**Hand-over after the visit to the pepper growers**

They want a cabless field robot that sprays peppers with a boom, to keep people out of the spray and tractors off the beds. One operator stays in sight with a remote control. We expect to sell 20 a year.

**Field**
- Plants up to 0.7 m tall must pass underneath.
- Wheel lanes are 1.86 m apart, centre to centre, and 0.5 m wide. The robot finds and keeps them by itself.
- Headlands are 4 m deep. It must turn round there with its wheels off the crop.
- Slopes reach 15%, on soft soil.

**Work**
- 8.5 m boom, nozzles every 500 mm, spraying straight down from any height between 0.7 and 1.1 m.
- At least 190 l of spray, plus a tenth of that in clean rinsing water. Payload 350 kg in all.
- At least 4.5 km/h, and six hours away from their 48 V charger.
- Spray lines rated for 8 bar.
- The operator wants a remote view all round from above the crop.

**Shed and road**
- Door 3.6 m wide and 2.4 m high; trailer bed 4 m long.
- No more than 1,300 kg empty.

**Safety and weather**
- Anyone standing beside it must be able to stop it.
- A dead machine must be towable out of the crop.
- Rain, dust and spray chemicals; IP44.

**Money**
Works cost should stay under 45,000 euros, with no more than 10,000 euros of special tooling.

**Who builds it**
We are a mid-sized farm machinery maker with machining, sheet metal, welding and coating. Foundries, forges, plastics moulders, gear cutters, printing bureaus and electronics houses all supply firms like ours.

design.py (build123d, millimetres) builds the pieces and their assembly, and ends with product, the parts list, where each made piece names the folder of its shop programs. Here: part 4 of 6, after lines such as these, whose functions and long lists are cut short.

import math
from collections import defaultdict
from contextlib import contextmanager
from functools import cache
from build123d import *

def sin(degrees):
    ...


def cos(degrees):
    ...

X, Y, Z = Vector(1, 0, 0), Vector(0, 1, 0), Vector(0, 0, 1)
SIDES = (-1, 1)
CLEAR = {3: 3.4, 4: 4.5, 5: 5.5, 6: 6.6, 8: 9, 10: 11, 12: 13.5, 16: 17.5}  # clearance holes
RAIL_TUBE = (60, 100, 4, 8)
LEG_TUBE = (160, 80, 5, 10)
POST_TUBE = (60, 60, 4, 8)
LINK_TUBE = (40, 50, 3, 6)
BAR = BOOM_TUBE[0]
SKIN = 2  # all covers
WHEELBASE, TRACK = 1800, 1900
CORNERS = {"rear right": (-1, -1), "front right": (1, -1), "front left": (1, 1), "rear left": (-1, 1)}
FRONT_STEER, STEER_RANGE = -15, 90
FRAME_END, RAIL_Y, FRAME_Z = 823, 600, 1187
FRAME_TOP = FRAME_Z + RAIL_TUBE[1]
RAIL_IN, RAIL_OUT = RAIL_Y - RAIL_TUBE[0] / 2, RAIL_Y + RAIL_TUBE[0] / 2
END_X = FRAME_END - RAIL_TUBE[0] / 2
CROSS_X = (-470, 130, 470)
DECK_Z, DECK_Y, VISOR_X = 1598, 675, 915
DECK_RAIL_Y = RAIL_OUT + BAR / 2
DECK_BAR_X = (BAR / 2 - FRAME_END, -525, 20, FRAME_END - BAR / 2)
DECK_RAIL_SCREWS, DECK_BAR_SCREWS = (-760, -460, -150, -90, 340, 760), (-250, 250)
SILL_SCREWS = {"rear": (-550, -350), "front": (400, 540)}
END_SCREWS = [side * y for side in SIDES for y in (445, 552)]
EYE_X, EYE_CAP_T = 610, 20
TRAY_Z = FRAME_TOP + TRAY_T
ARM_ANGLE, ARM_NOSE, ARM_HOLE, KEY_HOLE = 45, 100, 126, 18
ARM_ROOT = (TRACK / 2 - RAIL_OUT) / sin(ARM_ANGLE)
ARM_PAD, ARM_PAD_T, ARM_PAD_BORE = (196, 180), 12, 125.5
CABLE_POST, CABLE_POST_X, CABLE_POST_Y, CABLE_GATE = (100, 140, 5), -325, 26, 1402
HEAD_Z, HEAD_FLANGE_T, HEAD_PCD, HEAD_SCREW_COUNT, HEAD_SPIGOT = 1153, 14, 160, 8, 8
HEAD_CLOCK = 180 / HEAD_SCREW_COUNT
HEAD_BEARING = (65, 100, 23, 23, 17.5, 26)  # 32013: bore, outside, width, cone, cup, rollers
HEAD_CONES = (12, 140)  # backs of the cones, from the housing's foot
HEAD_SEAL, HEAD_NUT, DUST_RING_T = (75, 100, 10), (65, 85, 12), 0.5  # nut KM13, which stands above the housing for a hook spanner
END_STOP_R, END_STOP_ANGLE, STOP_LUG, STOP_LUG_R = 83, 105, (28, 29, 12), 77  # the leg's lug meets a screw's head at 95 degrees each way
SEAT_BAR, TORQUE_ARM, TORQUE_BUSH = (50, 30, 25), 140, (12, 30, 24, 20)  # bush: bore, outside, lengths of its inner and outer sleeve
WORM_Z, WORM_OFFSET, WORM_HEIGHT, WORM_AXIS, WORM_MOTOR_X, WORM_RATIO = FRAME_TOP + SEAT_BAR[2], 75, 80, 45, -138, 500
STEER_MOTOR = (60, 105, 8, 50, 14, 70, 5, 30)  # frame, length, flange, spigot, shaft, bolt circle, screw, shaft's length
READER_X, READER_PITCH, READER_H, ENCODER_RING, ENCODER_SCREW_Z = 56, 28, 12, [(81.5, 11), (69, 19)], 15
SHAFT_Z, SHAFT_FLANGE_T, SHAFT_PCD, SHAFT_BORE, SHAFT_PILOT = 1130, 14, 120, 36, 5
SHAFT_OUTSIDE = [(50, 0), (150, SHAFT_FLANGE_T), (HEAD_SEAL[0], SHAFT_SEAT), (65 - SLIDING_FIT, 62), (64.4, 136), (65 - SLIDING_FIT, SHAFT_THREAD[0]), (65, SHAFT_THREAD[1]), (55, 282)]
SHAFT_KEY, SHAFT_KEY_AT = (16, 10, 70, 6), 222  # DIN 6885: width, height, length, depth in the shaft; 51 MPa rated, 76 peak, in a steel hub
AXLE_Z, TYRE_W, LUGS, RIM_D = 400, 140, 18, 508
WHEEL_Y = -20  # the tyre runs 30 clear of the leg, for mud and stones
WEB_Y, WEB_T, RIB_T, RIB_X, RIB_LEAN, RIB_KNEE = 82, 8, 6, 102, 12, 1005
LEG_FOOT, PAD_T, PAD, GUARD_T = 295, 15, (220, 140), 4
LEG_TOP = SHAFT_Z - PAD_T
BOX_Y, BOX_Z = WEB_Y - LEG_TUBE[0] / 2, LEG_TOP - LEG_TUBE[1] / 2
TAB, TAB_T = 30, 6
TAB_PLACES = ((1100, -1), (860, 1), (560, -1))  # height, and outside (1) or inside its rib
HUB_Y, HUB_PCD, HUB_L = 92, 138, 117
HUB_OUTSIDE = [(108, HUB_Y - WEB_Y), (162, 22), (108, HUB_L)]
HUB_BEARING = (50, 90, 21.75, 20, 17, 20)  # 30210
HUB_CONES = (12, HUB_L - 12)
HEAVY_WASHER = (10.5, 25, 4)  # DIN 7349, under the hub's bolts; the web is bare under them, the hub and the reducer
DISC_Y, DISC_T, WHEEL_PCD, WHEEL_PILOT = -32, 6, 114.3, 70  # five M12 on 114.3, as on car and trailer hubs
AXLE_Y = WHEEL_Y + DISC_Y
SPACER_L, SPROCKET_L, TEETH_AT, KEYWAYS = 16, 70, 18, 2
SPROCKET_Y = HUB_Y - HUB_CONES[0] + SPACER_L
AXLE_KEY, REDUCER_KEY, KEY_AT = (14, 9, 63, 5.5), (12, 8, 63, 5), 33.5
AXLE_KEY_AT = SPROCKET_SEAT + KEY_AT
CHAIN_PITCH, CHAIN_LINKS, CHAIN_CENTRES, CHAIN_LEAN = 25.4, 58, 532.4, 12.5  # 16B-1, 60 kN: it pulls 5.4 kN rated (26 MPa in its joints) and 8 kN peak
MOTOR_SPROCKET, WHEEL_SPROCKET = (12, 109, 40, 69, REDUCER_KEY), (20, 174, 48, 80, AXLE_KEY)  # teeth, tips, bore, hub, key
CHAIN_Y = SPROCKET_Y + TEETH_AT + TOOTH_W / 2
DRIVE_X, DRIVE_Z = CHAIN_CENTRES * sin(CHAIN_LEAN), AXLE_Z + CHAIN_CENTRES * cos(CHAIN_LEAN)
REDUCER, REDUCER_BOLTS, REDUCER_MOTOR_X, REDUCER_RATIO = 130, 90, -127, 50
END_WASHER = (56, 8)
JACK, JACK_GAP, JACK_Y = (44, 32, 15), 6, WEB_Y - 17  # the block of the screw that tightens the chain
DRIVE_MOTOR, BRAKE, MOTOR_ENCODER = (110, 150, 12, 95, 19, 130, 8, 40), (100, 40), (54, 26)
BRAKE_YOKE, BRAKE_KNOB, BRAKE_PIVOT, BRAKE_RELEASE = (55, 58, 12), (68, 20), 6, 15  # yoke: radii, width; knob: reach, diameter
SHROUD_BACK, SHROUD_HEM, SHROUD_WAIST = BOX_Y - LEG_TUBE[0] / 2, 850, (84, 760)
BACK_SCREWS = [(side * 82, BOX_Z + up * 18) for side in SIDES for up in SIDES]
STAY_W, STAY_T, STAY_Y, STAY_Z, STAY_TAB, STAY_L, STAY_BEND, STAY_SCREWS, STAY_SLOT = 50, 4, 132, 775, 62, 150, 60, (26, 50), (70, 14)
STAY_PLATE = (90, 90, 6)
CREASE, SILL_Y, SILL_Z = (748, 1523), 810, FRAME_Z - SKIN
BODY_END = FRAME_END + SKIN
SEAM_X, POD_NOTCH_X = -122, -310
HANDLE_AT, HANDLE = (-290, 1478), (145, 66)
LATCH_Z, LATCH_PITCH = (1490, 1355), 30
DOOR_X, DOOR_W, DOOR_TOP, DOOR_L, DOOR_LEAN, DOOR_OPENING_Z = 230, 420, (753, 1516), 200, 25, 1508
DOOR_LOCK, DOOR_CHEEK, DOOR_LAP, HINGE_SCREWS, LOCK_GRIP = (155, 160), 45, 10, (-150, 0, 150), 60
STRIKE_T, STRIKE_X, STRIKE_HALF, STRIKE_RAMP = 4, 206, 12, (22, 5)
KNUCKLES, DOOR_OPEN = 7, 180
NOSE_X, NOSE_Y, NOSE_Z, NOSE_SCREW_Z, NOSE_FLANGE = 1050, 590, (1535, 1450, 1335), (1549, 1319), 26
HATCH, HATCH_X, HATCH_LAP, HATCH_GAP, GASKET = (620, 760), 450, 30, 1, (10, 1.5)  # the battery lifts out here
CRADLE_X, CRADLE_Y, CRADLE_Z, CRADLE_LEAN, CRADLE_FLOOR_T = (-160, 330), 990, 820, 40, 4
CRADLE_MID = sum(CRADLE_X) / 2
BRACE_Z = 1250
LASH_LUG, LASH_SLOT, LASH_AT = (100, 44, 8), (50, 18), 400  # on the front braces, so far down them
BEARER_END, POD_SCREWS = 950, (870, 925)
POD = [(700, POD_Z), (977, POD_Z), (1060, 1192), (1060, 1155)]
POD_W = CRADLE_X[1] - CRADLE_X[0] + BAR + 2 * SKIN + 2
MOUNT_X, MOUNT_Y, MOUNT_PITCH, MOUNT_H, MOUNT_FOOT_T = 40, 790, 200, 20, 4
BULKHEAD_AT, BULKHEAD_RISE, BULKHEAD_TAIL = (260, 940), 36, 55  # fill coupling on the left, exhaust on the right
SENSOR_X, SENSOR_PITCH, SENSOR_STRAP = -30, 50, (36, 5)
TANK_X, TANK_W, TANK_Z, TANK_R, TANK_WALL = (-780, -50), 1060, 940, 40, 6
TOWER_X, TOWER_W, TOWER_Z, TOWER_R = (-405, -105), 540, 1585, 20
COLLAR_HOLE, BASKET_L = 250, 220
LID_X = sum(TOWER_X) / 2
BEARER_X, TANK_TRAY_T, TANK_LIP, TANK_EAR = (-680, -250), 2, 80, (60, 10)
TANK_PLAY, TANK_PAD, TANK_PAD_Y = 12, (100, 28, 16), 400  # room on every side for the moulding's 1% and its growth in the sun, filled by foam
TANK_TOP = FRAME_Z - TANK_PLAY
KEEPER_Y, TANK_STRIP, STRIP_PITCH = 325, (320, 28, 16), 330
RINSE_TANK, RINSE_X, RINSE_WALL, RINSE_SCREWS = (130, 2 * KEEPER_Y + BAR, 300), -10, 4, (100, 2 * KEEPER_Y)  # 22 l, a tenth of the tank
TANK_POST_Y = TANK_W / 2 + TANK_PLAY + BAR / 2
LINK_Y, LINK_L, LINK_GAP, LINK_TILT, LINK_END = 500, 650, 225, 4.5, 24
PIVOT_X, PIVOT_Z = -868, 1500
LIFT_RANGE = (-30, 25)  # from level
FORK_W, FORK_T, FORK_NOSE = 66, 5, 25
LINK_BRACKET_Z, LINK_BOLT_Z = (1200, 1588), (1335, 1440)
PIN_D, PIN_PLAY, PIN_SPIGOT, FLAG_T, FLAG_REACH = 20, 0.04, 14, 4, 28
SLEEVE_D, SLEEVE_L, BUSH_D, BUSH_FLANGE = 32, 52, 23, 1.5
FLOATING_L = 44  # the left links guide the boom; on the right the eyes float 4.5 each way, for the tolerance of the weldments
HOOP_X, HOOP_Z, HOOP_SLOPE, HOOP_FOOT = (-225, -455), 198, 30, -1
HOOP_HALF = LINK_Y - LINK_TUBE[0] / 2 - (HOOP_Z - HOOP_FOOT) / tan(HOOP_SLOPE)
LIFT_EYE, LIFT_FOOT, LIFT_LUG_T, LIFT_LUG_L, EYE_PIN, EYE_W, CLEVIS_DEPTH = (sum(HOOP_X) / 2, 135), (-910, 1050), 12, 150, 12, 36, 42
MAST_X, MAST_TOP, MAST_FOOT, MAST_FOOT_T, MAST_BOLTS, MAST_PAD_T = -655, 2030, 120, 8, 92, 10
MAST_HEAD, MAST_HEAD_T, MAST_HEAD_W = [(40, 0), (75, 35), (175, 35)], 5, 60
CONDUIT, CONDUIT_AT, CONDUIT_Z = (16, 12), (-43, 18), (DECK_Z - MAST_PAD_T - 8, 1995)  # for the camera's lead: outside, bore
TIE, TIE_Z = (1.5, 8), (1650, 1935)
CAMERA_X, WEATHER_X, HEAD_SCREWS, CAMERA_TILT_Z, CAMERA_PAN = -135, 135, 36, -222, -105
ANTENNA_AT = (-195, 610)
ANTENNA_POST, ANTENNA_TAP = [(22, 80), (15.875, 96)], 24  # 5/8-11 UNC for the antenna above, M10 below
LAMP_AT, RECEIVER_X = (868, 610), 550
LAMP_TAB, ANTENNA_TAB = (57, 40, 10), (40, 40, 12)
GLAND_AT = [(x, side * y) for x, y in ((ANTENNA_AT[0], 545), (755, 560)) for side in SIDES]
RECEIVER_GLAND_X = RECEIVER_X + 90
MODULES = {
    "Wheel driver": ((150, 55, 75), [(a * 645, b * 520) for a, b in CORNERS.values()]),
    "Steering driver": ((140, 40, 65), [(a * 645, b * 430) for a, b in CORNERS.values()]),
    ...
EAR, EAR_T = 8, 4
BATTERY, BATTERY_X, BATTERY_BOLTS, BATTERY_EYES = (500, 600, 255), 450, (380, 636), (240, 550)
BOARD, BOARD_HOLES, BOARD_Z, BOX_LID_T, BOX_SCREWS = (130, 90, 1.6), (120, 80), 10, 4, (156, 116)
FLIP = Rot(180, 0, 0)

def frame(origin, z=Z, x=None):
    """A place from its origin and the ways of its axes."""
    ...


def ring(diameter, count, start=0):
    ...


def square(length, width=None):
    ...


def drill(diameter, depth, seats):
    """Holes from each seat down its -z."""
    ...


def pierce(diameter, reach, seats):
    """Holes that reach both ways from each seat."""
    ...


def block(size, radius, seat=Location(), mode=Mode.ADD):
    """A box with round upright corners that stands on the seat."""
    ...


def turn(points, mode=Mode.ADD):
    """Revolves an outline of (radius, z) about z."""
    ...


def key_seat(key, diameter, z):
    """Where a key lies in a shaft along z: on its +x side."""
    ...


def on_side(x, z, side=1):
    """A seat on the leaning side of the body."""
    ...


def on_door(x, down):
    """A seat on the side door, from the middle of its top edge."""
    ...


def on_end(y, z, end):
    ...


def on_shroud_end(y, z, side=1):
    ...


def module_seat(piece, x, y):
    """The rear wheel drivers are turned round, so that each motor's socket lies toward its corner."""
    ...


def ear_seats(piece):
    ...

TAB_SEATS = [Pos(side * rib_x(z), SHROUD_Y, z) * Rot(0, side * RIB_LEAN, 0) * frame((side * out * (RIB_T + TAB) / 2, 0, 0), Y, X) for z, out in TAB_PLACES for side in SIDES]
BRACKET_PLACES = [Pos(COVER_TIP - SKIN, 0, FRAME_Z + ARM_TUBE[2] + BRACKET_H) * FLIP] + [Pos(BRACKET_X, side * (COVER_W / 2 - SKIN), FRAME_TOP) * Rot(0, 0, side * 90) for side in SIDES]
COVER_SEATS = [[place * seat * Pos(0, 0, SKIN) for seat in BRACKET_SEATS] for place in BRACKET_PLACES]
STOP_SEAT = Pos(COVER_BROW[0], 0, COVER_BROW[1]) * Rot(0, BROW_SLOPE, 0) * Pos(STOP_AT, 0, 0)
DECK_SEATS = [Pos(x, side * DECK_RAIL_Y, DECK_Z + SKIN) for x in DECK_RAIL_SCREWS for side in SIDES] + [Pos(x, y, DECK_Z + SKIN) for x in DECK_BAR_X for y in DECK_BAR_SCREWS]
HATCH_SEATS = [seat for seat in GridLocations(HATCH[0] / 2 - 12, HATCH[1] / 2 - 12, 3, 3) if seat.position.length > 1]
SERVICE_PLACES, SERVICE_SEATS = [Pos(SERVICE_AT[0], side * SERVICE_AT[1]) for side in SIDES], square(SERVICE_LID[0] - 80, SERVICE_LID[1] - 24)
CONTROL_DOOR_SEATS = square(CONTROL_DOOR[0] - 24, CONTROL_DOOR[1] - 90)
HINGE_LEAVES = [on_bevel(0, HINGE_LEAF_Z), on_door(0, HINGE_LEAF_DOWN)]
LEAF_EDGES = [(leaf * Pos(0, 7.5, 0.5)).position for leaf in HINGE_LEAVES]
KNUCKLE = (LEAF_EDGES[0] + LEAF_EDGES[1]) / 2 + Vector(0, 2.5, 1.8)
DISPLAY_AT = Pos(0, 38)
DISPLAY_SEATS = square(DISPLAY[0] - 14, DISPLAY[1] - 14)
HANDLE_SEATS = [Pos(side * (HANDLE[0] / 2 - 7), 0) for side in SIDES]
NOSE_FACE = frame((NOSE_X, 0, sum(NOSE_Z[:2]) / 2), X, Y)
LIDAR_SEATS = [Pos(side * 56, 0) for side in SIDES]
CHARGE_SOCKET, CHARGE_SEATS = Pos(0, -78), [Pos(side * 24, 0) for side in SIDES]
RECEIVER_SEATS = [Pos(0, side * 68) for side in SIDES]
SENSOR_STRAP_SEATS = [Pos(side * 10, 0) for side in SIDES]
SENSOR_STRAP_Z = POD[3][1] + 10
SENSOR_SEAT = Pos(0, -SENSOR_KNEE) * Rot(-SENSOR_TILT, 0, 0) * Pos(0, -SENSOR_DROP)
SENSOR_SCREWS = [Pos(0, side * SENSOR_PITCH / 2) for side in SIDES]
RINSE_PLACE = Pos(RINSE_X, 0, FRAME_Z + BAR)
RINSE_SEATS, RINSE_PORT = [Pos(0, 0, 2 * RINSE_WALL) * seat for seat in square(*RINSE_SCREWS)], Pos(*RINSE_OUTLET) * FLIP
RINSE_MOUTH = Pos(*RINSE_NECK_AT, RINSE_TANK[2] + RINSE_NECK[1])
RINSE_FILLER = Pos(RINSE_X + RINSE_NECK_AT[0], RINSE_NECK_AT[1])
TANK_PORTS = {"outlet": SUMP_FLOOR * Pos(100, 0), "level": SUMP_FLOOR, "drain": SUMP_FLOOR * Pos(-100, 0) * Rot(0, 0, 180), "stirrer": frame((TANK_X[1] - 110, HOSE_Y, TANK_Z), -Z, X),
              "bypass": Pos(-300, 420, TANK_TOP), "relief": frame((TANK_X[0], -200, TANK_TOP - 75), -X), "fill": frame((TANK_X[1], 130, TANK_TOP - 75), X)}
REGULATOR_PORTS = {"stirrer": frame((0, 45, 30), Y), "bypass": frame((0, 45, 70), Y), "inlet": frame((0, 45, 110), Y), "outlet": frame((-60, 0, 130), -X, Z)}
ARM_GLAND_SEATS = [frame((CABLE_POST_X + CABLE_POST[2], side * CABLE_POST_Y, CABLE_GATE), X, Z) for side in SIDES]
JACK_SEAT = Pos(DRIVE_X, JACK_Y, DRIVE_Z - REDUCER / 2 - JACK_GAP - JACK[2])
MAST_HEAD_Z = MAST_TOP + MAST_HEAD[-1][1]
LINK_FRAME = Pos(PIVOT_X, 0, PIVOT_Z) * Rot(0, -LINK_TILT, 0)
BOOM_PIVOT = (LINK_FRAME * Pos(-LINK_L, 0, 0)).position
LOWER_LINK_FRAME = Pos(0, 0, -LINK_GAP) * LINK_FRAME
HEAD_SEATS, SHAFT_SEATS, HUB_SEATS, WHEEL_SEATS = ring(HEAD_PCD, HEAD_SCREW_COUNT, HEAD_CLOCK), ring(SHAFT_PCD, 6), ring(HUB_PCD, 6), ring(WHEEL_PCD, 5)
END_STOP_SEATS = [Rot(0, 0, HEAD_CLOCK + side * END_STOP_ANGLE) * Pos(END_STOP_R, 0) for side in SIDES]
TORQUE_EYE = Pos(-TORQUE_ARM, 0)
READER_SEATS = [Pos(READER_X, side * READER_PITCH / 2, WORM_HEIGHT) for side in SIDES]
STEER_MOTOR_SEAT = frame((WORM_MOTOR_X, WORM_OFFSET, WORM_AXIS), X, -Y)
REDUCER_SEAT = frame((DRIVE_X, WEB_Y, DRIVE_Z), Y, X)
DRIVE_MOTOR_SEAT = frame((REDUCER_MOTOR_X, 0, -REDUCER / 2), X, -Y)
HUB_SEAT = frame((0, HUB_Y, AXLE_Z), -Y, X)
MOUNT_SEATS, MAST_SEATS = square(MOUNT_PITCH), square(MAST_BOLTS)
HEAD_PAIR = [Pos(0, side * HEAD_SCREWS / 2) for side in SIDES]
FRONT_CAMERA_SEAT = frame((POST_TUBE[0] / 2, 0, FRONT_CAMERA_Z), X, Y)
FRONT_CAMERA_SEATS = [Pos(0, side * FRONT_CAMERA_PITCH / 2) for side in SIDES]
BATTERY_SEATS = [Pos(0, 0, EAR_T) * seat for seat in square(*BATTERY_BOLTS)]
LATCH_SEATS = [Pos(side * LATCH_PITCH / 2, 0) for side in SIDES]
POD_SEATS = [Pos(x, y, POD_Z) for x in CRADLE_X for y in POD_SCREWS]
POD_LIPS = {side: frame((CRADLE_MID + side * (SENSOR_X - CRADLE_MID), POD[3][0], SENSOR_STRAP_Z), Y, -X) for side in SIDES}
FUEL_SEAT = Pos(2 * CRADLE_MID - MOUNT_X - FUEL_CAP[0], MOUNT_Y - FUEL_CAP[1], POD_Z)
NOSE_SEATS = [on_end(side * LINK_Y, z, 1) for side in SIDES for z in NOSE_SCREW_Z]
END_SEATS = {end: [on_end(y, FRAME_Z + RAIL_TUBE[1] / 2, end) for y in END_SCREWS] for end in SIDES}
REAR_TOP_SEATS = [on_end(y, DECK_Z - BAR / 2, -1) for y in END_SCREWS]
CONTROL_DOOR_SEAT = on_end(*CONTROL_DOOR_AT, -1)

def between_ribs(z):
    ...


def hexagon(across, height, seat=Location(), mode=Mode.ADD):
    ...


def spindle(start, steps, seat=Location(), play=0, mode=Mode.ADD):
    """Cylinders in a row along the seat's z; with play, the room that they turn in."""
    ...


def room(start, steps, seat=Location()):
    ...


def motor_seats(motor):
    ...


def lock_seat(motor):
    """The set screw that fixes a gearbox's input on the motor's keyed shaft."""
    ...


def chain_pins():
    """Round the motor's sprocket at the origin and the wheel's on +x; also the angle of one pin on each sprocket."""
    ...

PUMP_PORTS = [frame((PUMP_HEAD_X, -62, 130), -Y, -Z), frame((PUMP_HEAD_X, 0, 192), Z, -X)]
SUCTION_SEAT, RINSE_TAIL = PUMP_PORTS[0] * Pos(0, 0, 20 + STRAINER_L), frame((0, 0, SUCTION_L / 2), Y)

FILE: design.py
@cache
def make_hinge_leaf(moving):
    """Drawn in place on the left door, about x = 0; the fixed leaf has the pin."""
    leaf, edge, pitch, axis = HINGE_LEAVES[moving], LEAF_EDGES[moving], DOOR_W / KNUCKLES, frame(KNUCKLE, X)
    with BuildPart() as hinge:
        block((DOOR_W, 16, 1), 1, leaf)
        for x in ((k + 0.5) * pitch - DOOR_W / 2 for k in range(moving, KNUCKLES, 2)):
            spindle(x - pitch / 2 + 0.25, [(6.4, x + pitch / 2 - 0.25)], axis)
            block((pitch - 4, 0.8, (KNUCKLE - edge).length), 0.2, frame(edge + X * x, KNUCKLE - edge, X))
        spindle(1 - DOOR_W / 2, [(3, DOOR_W / 2 - 1)], axis, 0.05 * moving, Mode.SUBTRACT if moving else Mode.ADD)
        pierce(CLEAR[4], 2, [leaf * Pos(x, 0) for x in HINGE_SCREWS])
    return hinge.part


LOCK_PLUG = [(10, -14), (13, -8), (12, 5)]


@cache
def make_lock_barrel():
    with BuildPart() as barrel:
        spindle(-LOCK_GRIP, [(19, 0)])
        Box(20, 16, 2 * LOCK_GRIP, mode=Mode.INTERSECT)
        turn([(0, 0), (11.5, 0), (11.5, 2), (9, 5), (0, 5)])
        room(-LOCK_GRIP, LOCK_PLUG)
    return barrel.part


@cache
def make_lock_plug():
    with BuildPart() as plug:
        spindle(-LOCK_GRIP, LOCK_PLUG)
        block((2, 8, -8), 0.5, Pos(0, 0, 5), Mode.SUBTRACT)
    return plug.part

@cache
def make_lock_cam():
    with BuildPart() as cam:
        with BuildSketch(Plane.XY.offset(-LOCK_GRIP)):
            with Locations((29, 0)):
                SlotOverall(74, 16)
        extrude(amount=-2)
        hexagon(8, -4, Pos(0, 0, -LOCK_GRIP - 2))
    return cam.part


@cache
def make_panel_nut(thread, across, thick):
    with BuildPart() as nut:
        hexagon(across, thick)
        pierce(thread, thick, [Location()])
    return nut.part


@cache
def make_stop_body():
    with BuildPart() as body:
        spindle(-13, [(22, 0), (29.5, 11)])
    return body.part


@cache
def make_stop_head():
    with BuildPart() as head:
        spindle(11, [(16, 20), (40, 39)])
        fillet(head.edges().group_by(Axis.Z)[-1], 9)
    return head.part


@cache
def make_stop_contacts():
    with BuildPart() as contacts:
        spindle(-SKIN, [(29, -15)])
        block((20, 38, -32), 2, Pos(0, 0, -15))
        drill(22, 13, [Location()])
    return contacts.part


# ---------------------------------------------------------------- putting it together

def rounded(vector):
    return [round(v, 4) + 0.0 for v in vector]


class Bench:
    """Notes, in the order of assembly, where each copy lies, what it moves with and how it is joined."""

    def __init__(self):
        self.places, self.bodies = defaultdict(list), defaultdict(list, frame=[])
        self.joins, self.order, self.joints, self.loops, self.couples, self.drives = [], [], [], [], [], []
        self.steps, self.origin, self.body = self.order, Location(), "frame"

    def point(self, *at):
        return rounded((self.origin * Pos(*at)).position)

    def way(self, way, seat=Location()):
        """A direction of the present frame, or the seat's own z."""
        return rounded((self.origin * (seat if way is None else frame((0, 0, 0), way))).z_axis.direction)

    def copy(self, piece, seat, body=None):
        self.places[piece].append(self.origin * seat)
        name = f"{piece}-{len(self.places[piece])}"
        self.bodies[body or self.body].append(name)
        return name

    def step(self, names, way, travel, seat=Location()):
        """The way in is one straight move, or a list of moves from the piece's place outward."""
        if isinstance(way, list):
            self.steps.append({"put": names, "path": [rounded(Vector(self.way(move)) * move.length) for move in way]})
        else:
            self.steps.append({"put": names, "from": self.way(way, seat), "travel": travel})

    def join(self, name, **joins):
        self.joins += [[name, other, kind] for kind, others in joins.items() for other in ([others] if isinstance(others, str) else others)]

    def put(self, piece, seat=Location(), way=None, travel=60, body=None, **joins):
        name = self.copy(piece, seat, body)
        self.step([name], way, travel, seat)
        self.join(name, **joins)
        return name

    def unit(self, parts, way, travel=60):
        """The parts of one bought unit, each as (piece, seat, body), go in together."""
        names = [self.copy(*part) for part in parts]
        self.step(names, way, travel)
        return names

    def screws(self, piece, seats, travel=None):
        by_way = defaultdict(list)
        for seat in seats:
            by_way[tuple(self.way(None, seat))].append(self.copy(piece, seat))
        self.steps += [{"put": names, "from": list(way), "travel": travel or int(piece.split("x")[-1]) + 3} for way, names in by_way.items()]
        return sum(by_way.values(), [])

    def rivet_nuts(self, piece, sheet, seats):
        self.join(sheet, crimp=self.screws(piece, seats, 15))

    @contextmanager
    def at(self, seat=Location(), body=None):
        before = self.origin, self.body
        self.origin, self.body = self.origin * seat, body or self.body
        yield
        self.origin, self.body = before

    @contextmanager
    def aside(self, group, way, travel=None):
        """What is built inside goes in as one."""
        outer, self.steps = self.steps, []
        yield
        self.order.append({"group": group, "steps": self.steps})
        self.steps = outer
        self.step(["@" + group], way, travel)

    def joint(self, name, on, at, axis, kind="hinge", **more):
        self.joints.append({"name": name, "type": kind, "on": on, "moves": name, "at": self.point(*at), "axis": self.way(axis), **more})

    def drive(self, joint, by, rated, peak, speed, brake=False):
        self.drives.append({"joint": joint, "by": by[:2], "rated": rated, "peak": peak, "speed": speed, "brake": brake})


bench = Bench()
put, screws = bench.put, bench.screws


def lying(start, way, up=Z):
    """The seat of a tube that runs from start along way."""
    return frame(start, up, way)


def hand(side):
    return "left" if side > 0 else "right"


def arm_frame(a, b):
    return Pos(a * WHEELBASE / 2, b * TRACK / 2) * Rot(0, 0, math.degrees(math.atan2(b, a)))


def leg_frame(a, b):
    return Pos(a * WHEELBASE / 2, b * TRACK / 2) * Rot(0, 0, FRONT_STEER * (a > 0) + 180 * (b < 0))


def weld_frame():
    middle = FRAME_Z + RAIL_TUBE[1] / 2
    rails = {-1: put("Rail", Pos(-FRAME_END, -RAIL_Y, middle))}
    ends = {end: put("End member", lying((end * END_X, -end * RAIL_IN, middle), Y * end), Y, weld=rails[-1]) for end in SIDES}
    crosses = [put("Cross member", lying((x, -RAIL_IN, middle), Y), Y, weld=rails[-1]) for x in CROSS_X]
    rails[1] = put("Rail", Pos(-FRAME_END, RAIL_Y, middle), Y, weld=[*ends.values(), *crosses])
    keepers = {side: put("Tank keeper", Pos(CROSS_X[0] + RAIL_TUBE[0] / 2, side * KEEPER_Y, FRAME_Z + BAR / 2), -Z, weld=crosses[:2]) for side in SIDES}
    trays = {-1: put("Rear tray", Pos(0, 0, FRAME_TOP), weld=[ends[-1], crosses[0]]), 1: put("Front tray", Pos(0, 0, FRAME_TOP), weld=[ends[1], *crosses[1:]])}
    put("Lift foot", frame((LIFT_FOOT[0], LIFT_LUG_T / 2, LIFT_FOOT[1]), -Y, X), -X, weld=ends[-1])
    posts = {end: [put(piece, lying((end * END_X, side * LINK_Y, FRAME_TOP), Z, X * end), Z, weld=ends[end]) for side in SIDES] for end, piece in zip(SIDES, ("Link post", "Front post"))}
    deck_rails, bearers = [], {}
    for side, rail in rails.items():
        lifting = [put("Lifting post", lying((end * EYE_X, side * RAIL_Y, FRAME_TOP), Z, X), Z, weld=rail) for end in SIDES]
        for end, post in zip(SIDES, lifting):
            put("Lifting cap", Pos(end * EYE_X, side * RAIL_Y, DECK_Z - EYE_CAP_T), weld=post)
        deck_rails.append(put("Deck rail", Pos(-FRAME_END, side * DECK_RAIL_Y, DECK_Z - SKIN - BAR / 2), weld=lifting))
        for x in BEARER_X:
            put("Rail sleeve", Pos(x, side * RAIL_Y, middle), travel=105, weld=rail)
        for z in LINK_BOLT_Z:
            put("Post sleeve", frame((-END_X, side * LINK_Y, z), -X), travel=65, weld=posts[-1][side > 0])
        put("Antenna tab", Pos(ANTENNA_AT[0], side * ANTENNA_AT[1], DECK_Z - ANTENNA_TAB[2]), weld=deck_rails[-1])
        bearers[side] = weld_cradle(side, rail)
    bars = [put("Rear deck bar" if x == DECK_BAR_X[0] else "Deck bar", lying((x, -RAIL_OUT, DECK_Z - BAR / 2), Y), weld=deck_rails + under) for x, under in zip(DECK_BAR_X, (posts[-1], [], [], posts[1]))]
    put("Mast pad", Pos(MAST_X, 0, DECK_Z - MAST_PAD_T), weld=bars[:2])
    for side in SIDES:
        put("Lamp tab", Pos(LAMP_AT[0], side * LAMP_AT[1], DECK_Z - LAMP_TAB[2]), weld=bars[-1])
    for a, b in CORNERS.values():
        with bench.at(arm_frame(a, b)):
            arm = put("Arm", Pos(-ARM_ROOT, 0, middle) * Rot(180 * (a * b < 0), 0, 0), X, weld=rails[b])
            arm_end = put("Arm end", frame((ARM_NOSE, 0, middle), X, Y), weld=arm)
            put("Arm pad", Pos(0, 0, FRAME_Z - ARM_PAD_T), -Z, weld=arm)
            put("Gearbox bar", Pos(0, 0, FRAME_TOP) * TORQUE_EYE, weld=arm)
            for place, way, base in zip(BRACKET_PLACES, (X, Z, Z), (arm_end, arm, arm)):
                put("Cover bracket", place, way, weld=base)
            put("Cable post", frame((CABLE_POST_X, 0, FRAME_TOP), X, Y), Z, weld=arm)
    for side, deck_rail, front_post in zip(SIDES, deck_rails, posts[1]):
        bench.rivet_nuts("Long rivet nut", rails[side], [Pos(x, side * RAIL_Y, FRAME_Z) * FLIP for places in SILL_SCREWS.values() for x in places])
        bench.rivet_nuts("Long rivet nut", ends[side], [frame((side * FRAME_END, y, middle), X * side) for y in END_SCREWS])
        bench.rivet_nuts("Long rivet nut", front_post, [frame((FRAME_END, side * LINK_Y, z), X) for z in NOSE_SCREW_Z])
        bench.rivet_nuts("Rivet nut", deck_rail, [Pos(x, side * DECK_RAIL_Y, DECK_Z - SKIN) for x in DECK_RAIL_SCREWS])
        bench.rivet_nuts("Rivet nut", trays[side], [Pos(x, y, TRAY_Z - EAR_T) * seat for piece, (_, places) in MODULES.items() for x, y in places if x * side > 0 for seat in ear_seats(piece)])
        bench.rivet_nuts("Rivet nut", keepers[side], [RINSE_PLACE * Pos(end * RINSE_SCREWS[0] / 2, side * KEEPER_Y) for end in SIDES])
        for x, bearer in zip(CRADLE_X, bearers[side]):
            bench.rivet_nuts("Rivet nut", bearer, [Pos(x, side * y, FRAME_TOP + BAR) for y in POD_SCREWS])
    for x, bar in zip(DECK_BAR_X, bars):
        bench.rivet_nuts("Rivet nut", bar, [Pos(x, y, DECK_Z) for y in DECK_BAR_SCREWS])
    bench.rivet_nuts("Rivet nut", bars[0], [seat * Pos(0, 0, -SKIN) for seat in REAR_TOP_SEATS])
    return crosses[0], keepers


def weld_cradle(side, rail):
    feet, bearers, top = [], [], CRADLE_Z + BAR / 2
    for x in CRADLE_X:
        post = put("Cradle post", lying((x, side * RAIL_Y, top), Z, X), -Z, weld=rail)
        slant = lying((x, side * RAIL_OUT, BRACE_Z), (0, side * sin(CRADLE_LEAN), -cos(CRADLE_LEAN)), (0, side * cos(CRADLE_LEAN), sin(CRADLE_LEAN)))
        brace = put("Cradle brace", slant, Y * side, weld=rail)
        if x == CRADLE_X[1]:
            put("Lashing lug", slant * frame((LASH_AT, LASH_LUG[2] / 2, BAR / 2), -Y, X), Y * side, weld=brace)
        feet.append(put("Cradle foot", lying((x, side * (RAIL_Y - BAR / 2), CRADLE_Z), Y * side), -Z, weld=[post, brace]))
        bearers.append(put("Pod bearer", lying((x, side * RAIL_IN, FRAME_TOP + BAR / 2), Y * side), Y * side, weld=rail))
    bars = [put("Cradle bar", Pos(CRADLE_X[0] + BAR / 2, side * y, CRADLE_Z), -Z, weld=feet) for y in (RAIL_Y, CRADLE_Y)]
    put("Cradle floor", Pos(MOUNT_X, side * MOUNT_Y, top + CRADLE_FLOOR_T * (side < 0)) * Rot(180 * (side < 0), 0, 0), Z, weld=bars)
    if side < 0:
        put("Heat shield", way=-Y, travel=330, weld=rail)
    return bearers


def fit_bearings(housing, number, size, cones, turning, spacer):
    """Two taper roller bearings, back to back, into a housing along z."""
    def fit(seat, way):
        cup, cone = bench.unit([(f"Cup {number}", seat), (f"Cone {number}", seat, turning)], way, 45)
        bench.join(housing, press=cup)
        return cone
    first = fit(Pos(0, 0, cones[0] + size[2]) * FLIP, -Z)
    put(spacer, Pos(0, 0, cones[0] + size[3]), travel=cones[1], body=turning)
    return [first, fit(Pos(0, 0, cones[1] - size[2]), Z)]


def fit_hub(corner):
    wheel = f"{corner} wheel"
    with bench.aside(f"{corner} hub", -Y, 200):
        with bench.at(HUB_SEAT):
            housing = put("Hub housing")
            cones = fit_bearings(housing, 30210, HUB_BEARING, HUB_CONES, wheel, "Cone spacer")
            put("Hub seal", Location(), -Z, 20, press=housing)
            put("Hub seal", Pos(0, 0, HUB_OUTSIDE[-1][1]) * FLIP, Z, 20, press=housing)
        with bench.at(AXLE_FRAME, wheel):
            put("Axle", Pos(0, 0, AXLE_Y), -Z, 240, press=cones)  # against a sleeve under the outer cone: the force goes through the spacer, not the rollers
            put("Axle spacer", Pos(0, 0, HUB_Y - HUB_CONES[0]), Z, 100)
    seats = [HUB_SEAT * Pos(0, 0, HUB_Y - WEB_Y - WEB_T) * seat * FLIP for seat in HUB_SEATS]
    screws("Heavy washer", seats, 10)
    screws("Bolt M10x25", [seat * Pos(0, 0, HEAVY_WASHER[2]) for seat in seats])
    with bench.at(AXLE_FRAME, wheel):
        for half_turn in ring(0, KEYWAYS):
            put("Axle key", Pos(0, 0, AXLE_Y) * half_turn * key_seat(AXLE_KEY, WHEEL_SPROCKET[2], AXLE_KEY_AT), [half_turn.x_axis.direction * 10, Z * 100])
        sprocket = put("Wheel sprocket", Pos(0, 0, SPROCKET_Y), travel=100)
        put("Axle nut", Pos(0, 0, SPROCKET_Y + SPROCKET_L), travel=25)
    return sprocket


CHAIN_FRAME = frame((DRIVE_X, 0, DRIVE_Z), Y, (-sin(CHAIN_LEAN), 0, -cos(CHAIN_LEAN)))
OUTPUT_FRAME = CHAIN_FRAME * Rot(0, 0, chain_pins()[1])
AXLE_FRAME = CHAIN_FRAME * Pos(CHAIN_CENTRES, 0) * Rot(0, 0, chain_pins()[2])


def clamp_reducer(holes):
    seats = [REDUCER_SEAT * Pos(0, 0, -REDUCER) * hole * FLIP for hole in holes]
    screws("Washer M10", seats, 10)
    screws("Bolt M10x150", [seat * Pos(0, 0, 2) for seat in seats])


def fit_wheel_drive(corner, wheel_sprocket):
    leg, wheel, output, rotor, lever = (f"{corner} {part}" for part in ("leg", "wheel", "reducer", "drive rotor", "brake lever"))
    flange = REDUCER_SEAT * DRIVE_MOTOR_SEAT
    with bench.aside(f"{corner} gearmotor", -Y, 160):
        _, coupling, shaft = bench.unit([("Reducer case", REDUCER_SEAT), ("Reducer input", flange, rotor), ("Reducer output", OUTPUT_FRAME * Pos(0, 0, WEB_Y), output)], Z)
        tail = flange * Pos(0, 0, -DRIVE_MOTOR[1]) * FLIP
        pivot = tail * Pos(0, 0, BRAKE[1] / 2)
        motor = bench.unit([("Drive stator", flange), ("Drive rotor", flange, rotor), ("Drive brake", tail), ("Brake lever", pivot, lever), ("Drive encoder", tail * Pos(0, 0, BRAKE[1]))], -X)
        put("Set screw M5x6", flange * lock_seat(DRIVE_MOTOR), body=rotor)
        screws("Cap screw M8x25", [flange * Pos(0, 0, -DRIVE_MOTOR[2]) * seat * FLIP for seat in motor_seats(DRIVE_MOTOR)])
    put("Nut plate", REDUCER_SEAT * Pos(0, 0, WEB_T), travel=100)
    clamp_reducer(square(REDUCER_BOLTS)[::2])  # snug only, until the chain is tight
    with bench.aside(f"{corner} jack screw", -Z, 35):
        put("Bolt M12x50", JACK_SEAT * Pos(0, 0, JACK[2] + JACK_GAP - 50) * FLIP)
        put("Plain nut M12", JACK_SEAT * FLIP, Z, 45)
    with bench.at(OUTPUT_FRAME * Pos(0, 0, SPROCKET_Y), output):
        for half_turn in ring(0, KEYWAYS):
            put("Reducer key", half_turn * key_seat(REDUCER_KEY, MOTOR_SPROCKET[2], KEY_AT), [half_turn.x_axis.direction * 10, Z * 100])
        sprocket = put("Motor sprocket", travel=100)
        put("End washer", Pos(0, 0, SPROCKET_L))
        screws("Bolt M16x35", [Pos(0, 0, SPROCKET_L + END_WASHER[1])])
    chain = bench.copy("Chain", CHAIN_FRAME * Pos(0, 0, CHAIN_Y))
    bench.steps.append({"put": [chain], "in_place": "wound"})  # laid on open and closed with a joining link
    clamp_reducer(square(REDUCER_BOLTS)[1::2])  # the chain is jacked tight, and a socket torques all four from inboard
    bench.joint(lever, leg, pivot.position, Y, range=[0, BRAKE_RELEASE], holds_by=motor[2:4])
    bench.joint(wheel, leg, (0, 0, AXLE_Z), Y)
    bench.joint(output, leg, (DRIVE_X, WEB_Y, DRIVE_Z), Y)
    bench.joint(rotor, leg, flange.position, X)
    bench.couples += [{"follows": output, "drive": wheel, "between": [sprocket, wheel_sprocket], "belt": chain}, {"follows": rotor, "drive": output, "ratio": REDUCER_RATIO, "between": [coupling, shaft], "unit": True}]
    bench.drive(wheel, motor, 435, 650, 216, True)  # 5.8 N m x 50 x 20 / 12 x 0.9; the driver limits the peak; chain and keys bear the brake's 833 N m


def fit_shroud(corner, rear):
    with bench.aside(f"{corner} shroud", Y, 280):
        face = put("Shroud face", way=Y)
        for side in SIDES:
            put(f"Shroud end {hand(side)}", way=X * side, weld=face)
        with bench.at(on_shroud_end(STAY_Y, STAY_Z, rear) * Rot(0, 0, 90)):
            put("Stay plate", Pos(0, 0, -SKIN - STAY_PLATE[2]), Y * rear, 280)
            put("Stay")
            screws("Button screw M6x12", [Pos(up, 0, STAY_T) for up in STAY_SCREWS])
    screws("Button screw M6x8", TAB_SEATS)
    put("Shroud back", frame((0, SHROUD_BACK, 0), -Y, X))
    screws("Button screw M5x10", [frame((x, SHROUD_BACK - SKIN, z), -Y) for x, z in BACK_SCREWS])


def fit_leg(corner, b):
    box = put("Leg box", Pos(-between_ribs(BOX_Z), BOX_Y, BOX_Z))
    web = put("Leg web", frame((0, WEB_Y + WEB_T, 0), -Y, X), Y, weld=box)
    ribs = [put("Leg rib", Pos(side * RIB_X, 0, AXLE_Z) * Rot(0, side * RIB_LEAN, 0) * frame((-RIB_T / 2, 0, 0), X, Y), X * side, weld=[box, web]) for side in SIDES]
    pad = put("Leg pad", Pos(0, 0, LEG_TOP), weld=box)
    put("Stop lug", Rot(0, 0, HEAD_CLOCK) * frame((0, STOP_LUG[2] / 2, SHAFT_Z), -Y, X), Z, weld=pad)
    put("Chain guard", Pos(0, 0, LEG_FOOT), -Z, weld=web)
    put("Jack block", JACK_SEAT, -Y, weld=web)
    for seat, rib in zip(TAB_SEATS, ribs * len(TAB_PLACES)):
        put("Shroud tab", seat * Pos(0, 0, -SKIN - TAB_T), weld=rib)
    put("Leg grommet", Pos(0, 0, LEG_TOP - LEG_TUBE[1]) * FLIP, travel=25)
    fit_wheel_drive(corner, fit_hub(corner))
    with bench.aside(f"{corner} steering shaft", Z, 60):
        shaft = put("Steering shaft", Pos(0, 0, SHAFT_Z))
        put("Cable bush", Pos(0, 0, SHAFT_Z - SHAFT_PILOT) * FLIP, travel=20, press=shaft)
    screws("Bolt M10x25", [Pos(0, 0, SHAFT_Z + SHAFT_FLANGE_T) * seat for seat in SHAFT_SEATS])
    fit_shroud(corner, -b)
    with bench.at(AXLE_FRAME * Pos(0, 0, WHEEL_Y), f"{corner} wheel"):
        bench.unit([("Rim", Location()), ("Tyre", Rot(180 * (b < 0), 0, 0))], -Z, 150)
        screws("Bolt M12x20", [Pos(0, 0, DISC_Y - DISC_T) * seat * FLIP for seat in WHEEL_SEATS])
    return shaft


def fit_corner(corner, a, b):
    leg, rotor = f"{corner} leg", f"{corner} steering rotor"
    straight = -FRONT_STEER * (a > 0)
    with bench.at(leg_frame(a, b) * Rot(0, 0, straight) * Pos(0, 0, HEAD_Z)):
        with bench.aside(f"{corner} steering head", -Z, 170):
            housing = put("Steering housing")
            fit_bearings(housing, 32013, HEAD_BEARING, HEAD_CONES, leg, "Steering spacer")
            put("Steering seal", Location(), -Z, 20, press=housing)
            screws("Cap screw M10x12", [Pos(0, 0, HEAD_SPIGOT) * seat * FLIP for seat in END_STOP_SEATS])
        screws("Cap screw M10x25", [Pos(0, 0, FRAME_Z - HEAD_Z) * seat for seat in HEAD_SEATS], 130)
    with bench.at(leg_frame(a, b), leg):
        with bench.aside(leg, -Z, 300):
            shaft = fit_leg(corner, b)  # it slides through the cones, and drops out again when its nut is off
        put("Dust ring", Pos(0, 0, HEAD_Z + HEAD_CONES[1]), travel=130)
        put("Steering nut", Pos(0, 0, HEAD_Z + HEAD_CONES[1] + DUST_RING_T), travel=125)
        put("Steering key", Pos(0, 0, SHAFT_Z) * key_seat(SHAFT_KEY, SHAFT_OUTSIDE[-1][0], SHAFT_KEY_AT), travel=10)
    keyed = arm_frame(a, b).inverse() * leg_frame(a, b)
    with bench.at(arm_frame(a, b) * Pos(0, 0, WORM_Z)):
        with bench.aside(f"{corner} steering gear", [Z * 115, X * 400]):
            case, worm, wheel = bench.unit([("Worm case", Location()), ("Worm input", STEER_MOTOR_SEAT, rotor), ("Worm output", keyed, leg)], Z)
            put("Torque bush", TORQUE_EYE, -Z, 30, press=case)
            motor = bench.unit([("Steering stator", STEER_MOTOR_SEAT), ("Steering rotor", STEER_MOTOR_SEAT, rotor), ("Steering encoder", STEER_MOTOR_SEAT * Pos(0, 0, -STEER_MOTOR[1]) * FLIP)], -X, 35)
            put("Set screw M5x6", STEER_MOTOR_SEAT * lock_seat(STEER_MOTOR), body=rotor)
            screws("Cap screw M5x20", [STEER_MOTOR_SEAT * Pos(0, 0, -STEER_MOTOR[2]) * seat * FLIP for seat in motor_seats(STEER_MOTOR)])
        screws("Bolt M12x45", [TORQUE_EYE * Pos(0, 0, TORQUE_BUSH[2])])
        with bench.at(keyed * Pos(0, 0, WORM_HEIGHT + 1), leg):
            put("Encoder ring", travel=25)
            screws("Set screw M4x8", [frame((0, SHAFT_OUTSIDE[-1][0] / 2 + 8, ENCODER_SCREW_Z), Y)])
        put("Cable bush", Pos(0, 0, SHAFT_Z + SHAFT_OUTSIDE[-1][1] - WORM_Z), travel=20, body=leg, press=shaft)
        put("Encoder reader")
        screws("Cap screw M3x20", [Pos(0, 0, READER_H) * seat for seat in READER_SEATS])
        bench.joint(leg, "frame", (0, 0, 0), Z, range=[straight - STEER_RANGE, straight + STEER_RANGE])
        bench.joint(rotor, "frame", STEER_MOTOR_SEAT.position, X)
    bench.couples.append({"follows": rotor, "drive": leg, "ratio": WORM_RATIO, "between": [worm, wheel], "unit": True})
    bench.drive(leg, motor, 300, 450, 36, True)  # 1.27 N m x 500 x 0.48; no brake, but the worm locks itself
    with bench.at(arm_frame(a, b)):
        screws("Arm gland", ARM_GLAND_SEATS, 18)
        screws("Arm gland nut", [seat * Pos(0, 0, -CABLE_POST[2]) * FLIP for seat in ARM_GLAND_SEATS], 15)


def fit_tank(cross_member, keepers):
    with bench.at(RINSE_PLACE):
        with bench.aside("rinse tank", [Z * 5, -X * 80, Z * 440]):  # let down where the tower will stand, and slid under the deck bar
            put("Rinse tank")
            put("Hose tail", RINSE_PORT, travel=20)
            put("Rinse cap", RINSE_MOUTH, travel=20)
        screws("Button screw M5x20", RINSE_SEATS, 320)
    under, posts = TANK_Z - TANK_TRAY_T, {}
    for y in (-STRIP_PITCH, 0, STRIP_PITCH):
        put("Tank strip", frame((CROSS_X[0], y, FRAME_Z), -Z, Y), glue=cross_member)
    for side, keeper in keepers.items():
        put("Tank strip", frame((LID_X, side * KEEPER_Y, FRAME_Z), -Z, X), glue=keeper)
    with bench.aside("tank in its cradle", -Z, 450):
        plate = put("Tank tray")
        for x in BEARER_X:
            bearer = put("Tank bearer", lying((x, -TANK_POST_Y - BAR / 2, under - BAR / 2), Y), -Z, weld=plate)
            for side in SIDES:
                posts[x, side] = put("Tank post", lying((x, side * TANK_POST_Y, under), Z, X), Z, weld=bearer)
                put("Tank ear", Pos(x, side * RAIL_Y, FRAME_Z - TANK_EAR[1]) * Rot(0, 0, 90 - 90 * side), weld=posts[x, side])
        for (x, side), post in posts.items():
            put("Tank pad", frame((x, side * (TANK_POST_Y - BAR / 2), (TANK_Z + TANK_TOP) / 2), -Y * side, Z), glue=post)
        for end, side in CORNERS.values():
            put("Tank pad", frame((TANK_X[end > 0] + end * TANK_PLAY, side * TANK_PAD_Y, TANK_Z + (TANK_R + TANK_LIP) / 2), -X * end, Y), glue=plate)
        with bench.aside("tank", Z, 320):
            tank = put("Tank")
            put("Lid ring", Pos(LID_X, 0, TOWER_Z), weld=tank)
            for seat in TANK_PORTS.values():
                put("Tank boss", seat, weld=tank)
        for seat, fitting in zip(TANK_PORTS.values(), ("Tank valve", "Level sensor", "Tank valve", "Jet stirrer", "Check valve", "Check valve", "Fill tail")):
            put(fitting, seat * Pos(0, 0, 8), travel=100)
    ears = [Pos(x, side * RAIL_Y) for x in BEARER_X for side in SIDES]
    screws("Bolt M10x130", [ear * Pos(0, 0, FRAME_Z - TANK_EAR[1]) * FLIP for ear in ears])
    screws("Nut M10", [ear * Pos(0, 0, FRAME_TOP) for ear in ears], 25)


def fit_machines():
    floor = CRADLE_Z + BAR / 2 + CRADLE_FLOOR_T
    for side, machine in zip(SIDES, ("Generator", "Pump")):
        with bench.at(Pos(MOUNT_X, side * MOUNT_Y, floor)):
            screws("Rubber mount", MOUNT_SEATS, 25)
            screws("Nut M8", [Pos(0, 0, -CRADLE_FLOOR_T) * seat * FLIP for seat in MOUNT_SEATS], 25)
            with bench.at(Pos(0, 0, MOUNT_H)), bench.aside(machine.lower(), [Z * 10, Y * side * 500]):
                put(machine)
                if machine == "Pump":
                    for fitting, port in zip(("Strainer", "Hose tail"), PUMP_PORTS):
                        put(fitting, port * Pos(0, 0, 20))
                    put("Suction valve", SUCTION_SEAT)
            screws("Bolt M8x12", [Pos(0, 0, MOUNT_H + MOUNT_FOOT_T) * seat for seat in MOUNT_SEATS])
    for side, fitting in zip(SIDES, ("Exhaust outlet", "Fill coupling")):
        with bench.at(Pos(BULKHEAD_AT[0], side * BULKHEAD_AT[1], floor) * Rot(0, 0, 90 - 90 * side)):
            put(fitting, travel=25)
            screws("Nut M12", [Pos(0, 0, -CRADLE_FLOOR_T) * FLIP], 25)
    put("Battery", Pos(BATTERY_X, 0, TRAY_Z), travel=320)
    screws("Bolt M8x20", [Pos(BATTERY_X, 0, TRAY_Z) * seat for seat in BATTERY_SEATS], 330)
    screws("Nut M8", [Pos(BATTERY_X, 0, FRAME_TOP - EAR_T) * seat * FLIP for seat in BATTERY_SEATS], 120)
    for piece, (size, places) in MODULES.items():
        for x, y in places:
            put(piece, module_seat(piece, x, y), travel=320)
            screws("Button screw M5x16", [Pos(x, y, TRAY_Z) * seat for seat in ear_seats(piece)], 320)
    put("Flow meter", Pos(*MODULES["Regulating valve"][1][0], TRAY_Z) * REGULATOR_PORTS["outlet"], travel=20)  # behind the bypass, so it counts what is sprayed
    (_, _, high), [at] = MODULES["Controller box"]
    with bench.at(Pos(*at, TRAY_Z)):
        put("Spray board", Pos(0, 0, BOARD_Z))
        screws("Cap screw M3x8", [Pos(0, 0, BOARD_Z + BOARD[2]) * seat for seat in square(*BOARD_HOLES)])
        put("Controller lid", Pos(0, 0, high))
        screws("Cap screw M4x12", [Pos(0, 0, high + BOX_LID_T) * seat for seat in square(*BOX_SCREWS)])


def tapped_on(piece, seat, seats, thick, travel=60):
    """A fitting on a cover, held by tapping screws."""
    name = put(piece, seat, travel=travel)
    screws("Tapping screw 4.2x13", [seat * Pos(0, 0, thick) * hole for hole in seats])
    return name


def fit_door(door, wall):
    face, locks = on_door(0, 0), {end: f"{door} lock {k}" for k, end in enumerate(SIDES, 1)}
    bench.joint(door, "frame", KNUCKLE, X, range=[0, DOOR_OPEN], after=dict.fromkeys(locks.values(), 90), holds_by="hand")
    for end in SIDES:
        put("Lock strike", face * frame((end * STRIKE_X, -DOOR_LOCK[1], 0), X, Y), -Y, 30, weld=wall)
    put("Side door", face, travel=80, body=door)
    bench.unit([("Fixed leaf", Location()), ("Door leaf", Location(), door)], Vector(0, 1, 0.7))
    for leaf, body in zip(HINGE_LEAVES, ("frame", door)):
        with bench.at(leaf, body):
            screws("Tapping screw 4.2x9.5", [Pos(x, 0, 1) for x in HINGE_SCREWS], 13)
    for end, lock in locks.items():
        with bench.at(face * Pos(end * DOOR_LOCK[0], -DOOR_LOCK[1]) * Rot(0, 0, 90 - 90 * end), door):
            parts = bench.unit([("Lock barrel", Location()), ("Lock plug", Location(), lock)], Z)
            put("Lock nut", Pos(0, 0, -SKIN) * FLIP)
            put("Lock cam", way=-Z, body=lock)
            bench.joint(lock, door, (0, 0, 0), Z * end, range=[0, 90], holds_by=parts)


def fit_side(side):
    turned = Location() if side > 0 else Pos(DOOR_X, 0) * Rot(0, 0, 180) * Pos(-DOOR_X, 0)
    with bench.aside(f"{hand(side)} rear side", Y * side, 260):
        put(f"Rear side {hand(side)}", way=Y * side)
        tapped_on("Handle", on_side(*HANDLE_AT, side), HANDLE_SEATS, 3)
    with bench.aside(f"{hand(side)} front side", Y * side, 260):
        wall = put(f"Front side {hand(side)}", way=Y * side)
        with bench.at(turned * Pos(DOOR_X, 0)):
            fit_door(f"{hand(side)} door", wall)
    screws("Button screw M5x16", [Pos(x, side * RAIL_Y, SILL_Z) * FLIP for places in SILL_SCREWS.values() for x in places])
    for z in LATCH_Z:
        tapped_on("Seam hinge", on_side(SEAM_X, z, side), LATCH_SEATS, 2)


def pod_frame(side):
    return Location() if side > 0 else Pos(CRADLE_MID, 0) * Rot(0, 0, 180) * Pos(-CRADLE_MID, 0)


def fit_pod(side):
    with bench.at(pod_frame(side)):
        with bench.aside(f"{hand(side)} pod", Y, 400):
            pod = put("Pod")
            for x, way in ((0, -X), (POD_W - SKIN, X)):
                put("Pod cheek", Pos(x, 0), way, weld=pod)
            put("Pod plug", FUEL_SEAT, travel=15)
            put("Lip bar", frame((CRADLE_MID, POD[3][0] - SKIN, SENSOR_STRAP_Z), -Y, X), -Z)
            screws("Button screw M5x10", [POD_LIPS[-side] * seat for seat in SENSOR_STRAP_SEATS])
        screws("Button screw M5x16", POD_SEATS)
        with bench.at(POD_LIPS[side]):
            with bench.aside(f"{hand(side)} sensor", Z, 100):
                put("Sensor strap")
                put("Crop sensor", SENSOR_SEAT, -SENSOR_SEAT.z_axis.direction)
                screws("Button screw M4x12", [SENSOR_SEAT * Pos(0, 0, SENSOR_STRAP[1]) * seat for seat in SENSOR_SCREWS])
            screws("Button screw M5x12", [Pos(0, 0, SENSOR_STRAP[1]) * seat for seat in SENSOR_STRAP_SEATS])

def fit_ends():
    with bench.aside("rear panel", -X, 120):
        put("Rear panel", way=-X)
        tapped_on("Control door", CONTROL_DOOR_SEAT, CONTROL_DOOR_SEATS, SKIN)
        tapped_on("Display", CONTROL_DOOR_SEAT * Pos(0, 0, SKIN) * DISPLAY_AT, DISPLAY_SEATS, 3)
        tapped_on("Charge socket", CONTROL_DOOR_SEAT * Pos(0, 0, SKIN) * CHARGE_SOCKET, CHARGE_SEATS, 3)
    for seat in (Location(), Pos(-BODY_END - FRAME_END, 0) * Rot(0, 0, 180)):
        put("Rear corner", seat, -X, 20)
    put("Front panel", way=X, travel=100)
    put("Panel grommet", on_end(0, NOSE_FACE.position.Z, 1), travel=15)
    screws("Button screw M5x16", END_SEATS[-1] + REAR_TOP_SEATS + END_SEATS[1])
    with bench.aside("nose", X, 60):
        nose = put("Nose", way=X)
        floor = put("Nose floor", way=-Z, weld=nose)
        for side in SIDES:
            put("Nose end", Pos(0, (2 * NOSE_Y - SKIN) * (side > 0)), Y * side, weld=[nose, floor])
        tapped_on("Lidar", NOSE_FACE, LIDAR_SEATS, EAR_T)
    screws("Button screw M5x16", [seat * Pos(0, 0, SKIN) for seat in NOSE_SEATS])


def fit_arm_cover(corner, a, b):
    with bench.at(arm_frame(a, b)):
        with bench.aside(f"{corner} arm cover", X, 650):
            hood = put(f"Arm cover {hand(a * b)}")
            put("Arm nose", way=X, weld=hood)
            bench.unit([("Stop body", STOP_SEAT), ("Stop head", STOP_SEAT)], STOP_SEAT.z_axis.direction, 20)
            put("Stop contacts", STOP_SEAT, -STOP_SEAT.z_axis.direction, 20)
        screws("Button screw M5x10", [seat for seats in COVER_SEATS for seat in seats])


def fit_glands(seats):
    screws("Cable gland", seats, 15)
    screws("Gland nut", [seat * Pos(0, 0, -SKIN) * FLIP for seat in seats], 15)


def fit_deck():
    with bench.at(Pos(0, 0, DECK_Z + SKIN)):
        with bench.aside("deck", Z, 60):
            deck = put("Deck", Pos(0, 0, -SKIN))
            fit_glands([Pos(*at) for at in GLAND_AT])
            bench.rivet_nuts("Hatch nut", deck, [Pos(HATCH_X, 0) * seat for seat in HATCH_SEATS])
            put("Hatch gasket", Pos(HATCH_X, 0), glue=deck)
            for place in SERVICE_PLACES:
                bench.rivet_nuts("Hatch nut", deck, [place * seat for seat in SERVICE_SEATS])
                put("Service gasket", place, glue=deck)
        for side in SIDES:
            antenna, lamp = Pos(ANTENNA_AT[0], side * ANTENNA_AT[1]), Pos(LAMP_AT[0], side * LAMP_AT[1])
            screws("Set screw M10x30", [antenna * Pos(0, 0, 30 - SKIN - ANTENNA_TAB[2])])
            put("Antenna post", antenna)
            put("Antenna", antenna * Pos(0, 0, ANTENNA_POST[0][1]) * Rot(0, 0, 90 - 90 * side))
            housing, lens = bench.unit([("Work lamp", lamp), ("Lamp lens", lamp * frame((30, 0, 72), X, Y))], Z)
            bench.join(lens, glue=housing)
        screws("Eye bolt", square(2 * EYE_X, 2 * RAIL_Y), 30)
        with bench.at(Pos(0, 0, HATCH_GAP + SKIN)):
            with bench.aside("hatch", Z, 60):
                put("Hatch", Pos(HATCH_X, 0, -SKIN))
                tapped_on("Receiver", Pos(RECEIVER_X, 0), RECEIVER_SEATS, EAR_T)
                fit_glands([Pos(RECEIVER_GLAND_X, 0)])
            screws("Button screw M5x16", [Pos(HATCH_X, 0) * seat for seat in HATCH_SEATS])
            for place in SERVICE_PLACES:
                put("Service lid", place * Pos(0, 0, -SKIN))
                screws("Button screw M5x16", [place * seat for seat in SERVICE_SEATS])
    screws("Button screw M5x16", DECK_SEATS)
    put("Filler collar", Pos(LID_X, 0, DECK_Z + SKIN))
    put("Filler basket", Pos(LID_X, 0, TOWER_Z), travel=BASKET_L + 10)
    put("Tank lid", Pos(LID_X, 0, TOWER_Z))
    put("Pod plug", Pos(0, 0, DECK_Z + SKIN) * RINSE_FILLER, travel=15)


def fit_mast():
    with bench.at(Pos(MAST_X, 0)):
        with bench.aside("mast", Z, 60):
            foot = put("Mast foot", Pos(0, 0, DECK_Z + SKIN))
            mast = put("Mast", lying((0, 0, DECK_Z + SKIN + MAST_FOOT_T), Z, X), Z, weld=foot)
            head = put("Mast head", Pos(0, 0, MAST_TOP), weld=mast)
            for side in SIDES:
                put("Mast gusset", frame((0, side * MAST_HEAD_T / 2, MAST_TOP), -Y * side, X * side), Y, weld=[mast, head])
            bench.rivet_nuts("Long rivet nut", mast, [FRONT_CAMERA_SEAT * seat for seat in FRONT_CAMERA_SEATS])
            conduit = put("Conduit", Pos(*CONDUIT_AT, CONDUIT_Z[0]), -Z, 420)
            for z in TIE_Z:
                put("Conduit tie", Pos(0, 0, z), -X, 70, clamp=[mast, conduit])
        put("Grommet", Pos(0, 0, MAST_TOP + MAST_HEAD_T), travel=15)
        screws("Bolt M8x20", [Pos(0, 0, DECK_Z + SKIN + MAST_FOOT_T) * seat for seat in MAST_SEATS])
        put("Weather sensor", Pos(WEATHER_X, 0, MAST_HEAD_Z), -Z)
        with bench.at(Pos(CAMERA_X, 0, MAST_HEAD_Z)):
            ball = Rot(0, 0, CAMERA_PAN) * Pos(0, 0, CAMERA_TILT_Z)
            bell, turret, eye, _ = bench.unit([("Camera bell", Location()), ("Camera turret", Rot(0, 0, CAMERA_PAN), "camera pan"), ("Camera ball", ball, "camera tilt"), ("Camera lens", ball * frame((69, 0, 0), X), "camera tilt")], -Z)
            bench.joint("camera pan", "frame", (0, 0, -150), Z, range=[-180, 180])
            bench.joint("camera tilt", "camera pan", ball.position, ball.y_axis.direction, range=[-15, 90])
            bench.drive("camera pan", [bell, turret], 0.5, 1, 80)
            bench.drive("camera tilt", [turret, eye], 0.3, 0.6, 80)
        screws("Button screw M5x12", [Pos(x, 0, MAST_HEAD_Z + MAST_HEAD_T) * seat for x in (CAMERA_X, WEATHER_X) for seat in HEAD_PAIR])
        put("Front camera", FRONT_CAMERA_SEAT)
        screws("Button screw M5x16", [FRONT_CAMERA_SEAT * Pos(0, 0, EAR_T) * seat for seat in FRONT_CAMERA_SEATS])


def fit_pin(group, piece, seat, travel):
    """A pin with its flag toward the seat's +x, and the screw that keeps it."""
    with bench.at(seat):
        with bench.aside(group, Z, travel):
            put(piece, way=-Z, weld=put("Pin flag"))
        screws("Cap screw M5x10", [Pos(FLAG_REACH, 0, FLAG_T)])


def weld_link(y, floating):
    """The link, and its two sleeves by their places and lengths; on the right, those at the x in floating are short."""
    link, sleeves = put("Link", Pos(-LINK_L - LINK_END, y), way=Y * math.copysign(1, y)), {}
    for x in (0, -LINK_L):
        piece, length = ("Floating sleeve", FLOATING_L) if y < 0 and x in floating else ("Link sleeve", SLEEVE_L)
        sleeves[x, y, length] = put(piece, frame((x, y - length / 2, 0), Y), weld=link)
    return link, sleeves


def press_bushes(sleeves):
    for (x, y, length), sleeve in sleeves.items():
        for side in SIDES:
            put("Link bush", frame((x, y + side * length / 2, 0), Y * side), travel=20, press=sleeve)


def fit_actuator(name, kind, on, moves, foot, eye, axis, beside, reach, rated, speed):
    """From a pin at foot on one body to a pin at eye on another; reach holds the pins' least and greatest distance."""
    foot, eye = Vector(*foot), Vector(*eye)
    along = (eye - foot).normalized()
    barrel, rod = f"{name} barrel", name
    seats = [frame(at, axis.cross(along) * beside, along) for at in (foot, eye)]
    parts = bench.unit([(f"{kind} barrel", seats[0], barrel), (f"{kind} rod", seats[1], rod)], axis.cross(along) * beside, 80)
    for at, body in ((foot, barrel), (eye, rod)):
        with bench.at(frame(at + axis * EYE_W / 2, axis, along), body):
            put("Clevis pin", travel=45)
            put("E-clip", Pos(0, 0, -EYE_W - 1.42), -X, 15)
    bench.joint(barrel, on, foot, axis)
    bench.joint(rod, barrel, foot, along, "slide", range=[round(end - (eye - foot).length, 1) + 0.0 for end in reach])
    bench.loops.append({"between": [rod, moves], "at": bench.point(*eye), "axis": bench.way(axis)})
    bench.drive(rod, parts, rated, rated, speed, True)  # its driver cuts out at the rated force; no brake, but the screw locks itself


def lift_eye(angle):
    return (Pos(PIVOT_X, 0, PIVOT_Z) * Rot(0, angle, 0) * Pos(LIFT_EYE[0], 0, LIFT_EYE[1])).position


def weld_fork(kind, **joins):
    """A back on x = 0 with two cheeks toward +x."""
    back = put(f"{kind} back", frame((0, 0, 0), X, Y), **joins)
    for y in (FORK_W / 2, FORK_T - FORK_W / 2):
        put(f"{kind} cheek", frame((0, y, 0), -Y, X), X, weld=back)


def fit_link_brackets():
    for side in SIDES:
        with bench.at(Pos(-FRAME_END, side * LINK_Y) * Rot(0, 0, 180)), bench.aside(f"{hand(side)} link bracket", X, 60):
            weld_fork("Bracket")
        screws("Bolt M12x90", [frame((-FRAME_END - FORK_T, side * LINK_Y, z), -X) for z in LINK_BOLT_Z])
        screws("Nut M12", [frame((POST_TUBE[1] - FRAME_END, side * LINK_Y, z), X) for z in LINK_BOLT_Z], 28)


def fit_lift():
    with bench.at(LINK_FRAME, "upper links"):
        with bench.aside("upper links", -X, 80):
            links, sleeves = zip(*[weld_link(side * LINK_Y, (0, -LINK_L)) for side in SIDES])
            tops = []
            for x in HOOP_X:
                legs = [put("Hoop leg", lying((x, side * (LINK_Y - LINK_TUBE[0] / 2), HOOP_FOOT), (0, -side * cos(HOOP_SLOPE), sin(HOOP_SLOPE)), (0, side * sin(HOOP_SLOPE), cos(HOOP_SLOPE))), Z, weld=link) for side, link in zip(SIDES, links)]
                tops.append(put("Hoop top", lying((x, -HOOP_HALF, HOOP_Z), Y), weld=legs))
            tie = put("Hoop tie", Pos(HOOP_X[1] + BAR / 2, 0, HOOP_Z), weld=tops)
            put("Lift lug", frame((LIFT_EYE[0], LIFT_LUG_T / 2, LIFT_EYE[1]), -Y, X), -Z, weld=tie)
            press_bushes(sleeves[0] | sleeves[1])
    bench.joint("upper links", "frame", (PIVOT_X, 0, PIVOT_Z), Y)
    for side in SIDES:
        name = f"{hand(side)} lower link"
        with bench.at(LOWER_LINK_FRAME, name), bench.aside(name, -X, 80):
            press_bushes(weld_link(side * LINK_Y, (-LINK_L,))[1])
        bench.joint(name, "frame", (PIVOT_X, side * LINK_Y, PIVOT_Z - LINK_GAP), Y)
        bench.loops.append({"between": [name, "boom"], "at": rounded(BOOM_PIVOT + Vector(0, side * LINK_Y, -LINK_GAP)), "axis": [0, 1, 0]})
        for level, z in (("upper", PIVOT_Z), ("lower", PIVOT_Z - LINK_GAP)):
            fit_pin(f"{hand(side)} {level} body pin", "Link pin", frame((PIVOT_X, side * (LINK_Y + FORK_W / 2), z), Y * side, Z), FORK_W + 10)
    foot = Vector(LIFT_FOOT[0], 0, LIFT_FOOT[1])
    fit_actuator("lift", "Lift", "frame", "upper links", foot, lift_eye(-LINK_TILT), Y, -1, [(lift_eye(angle) - foot).length for angle in LIFT_RANGE], 8000, 15)
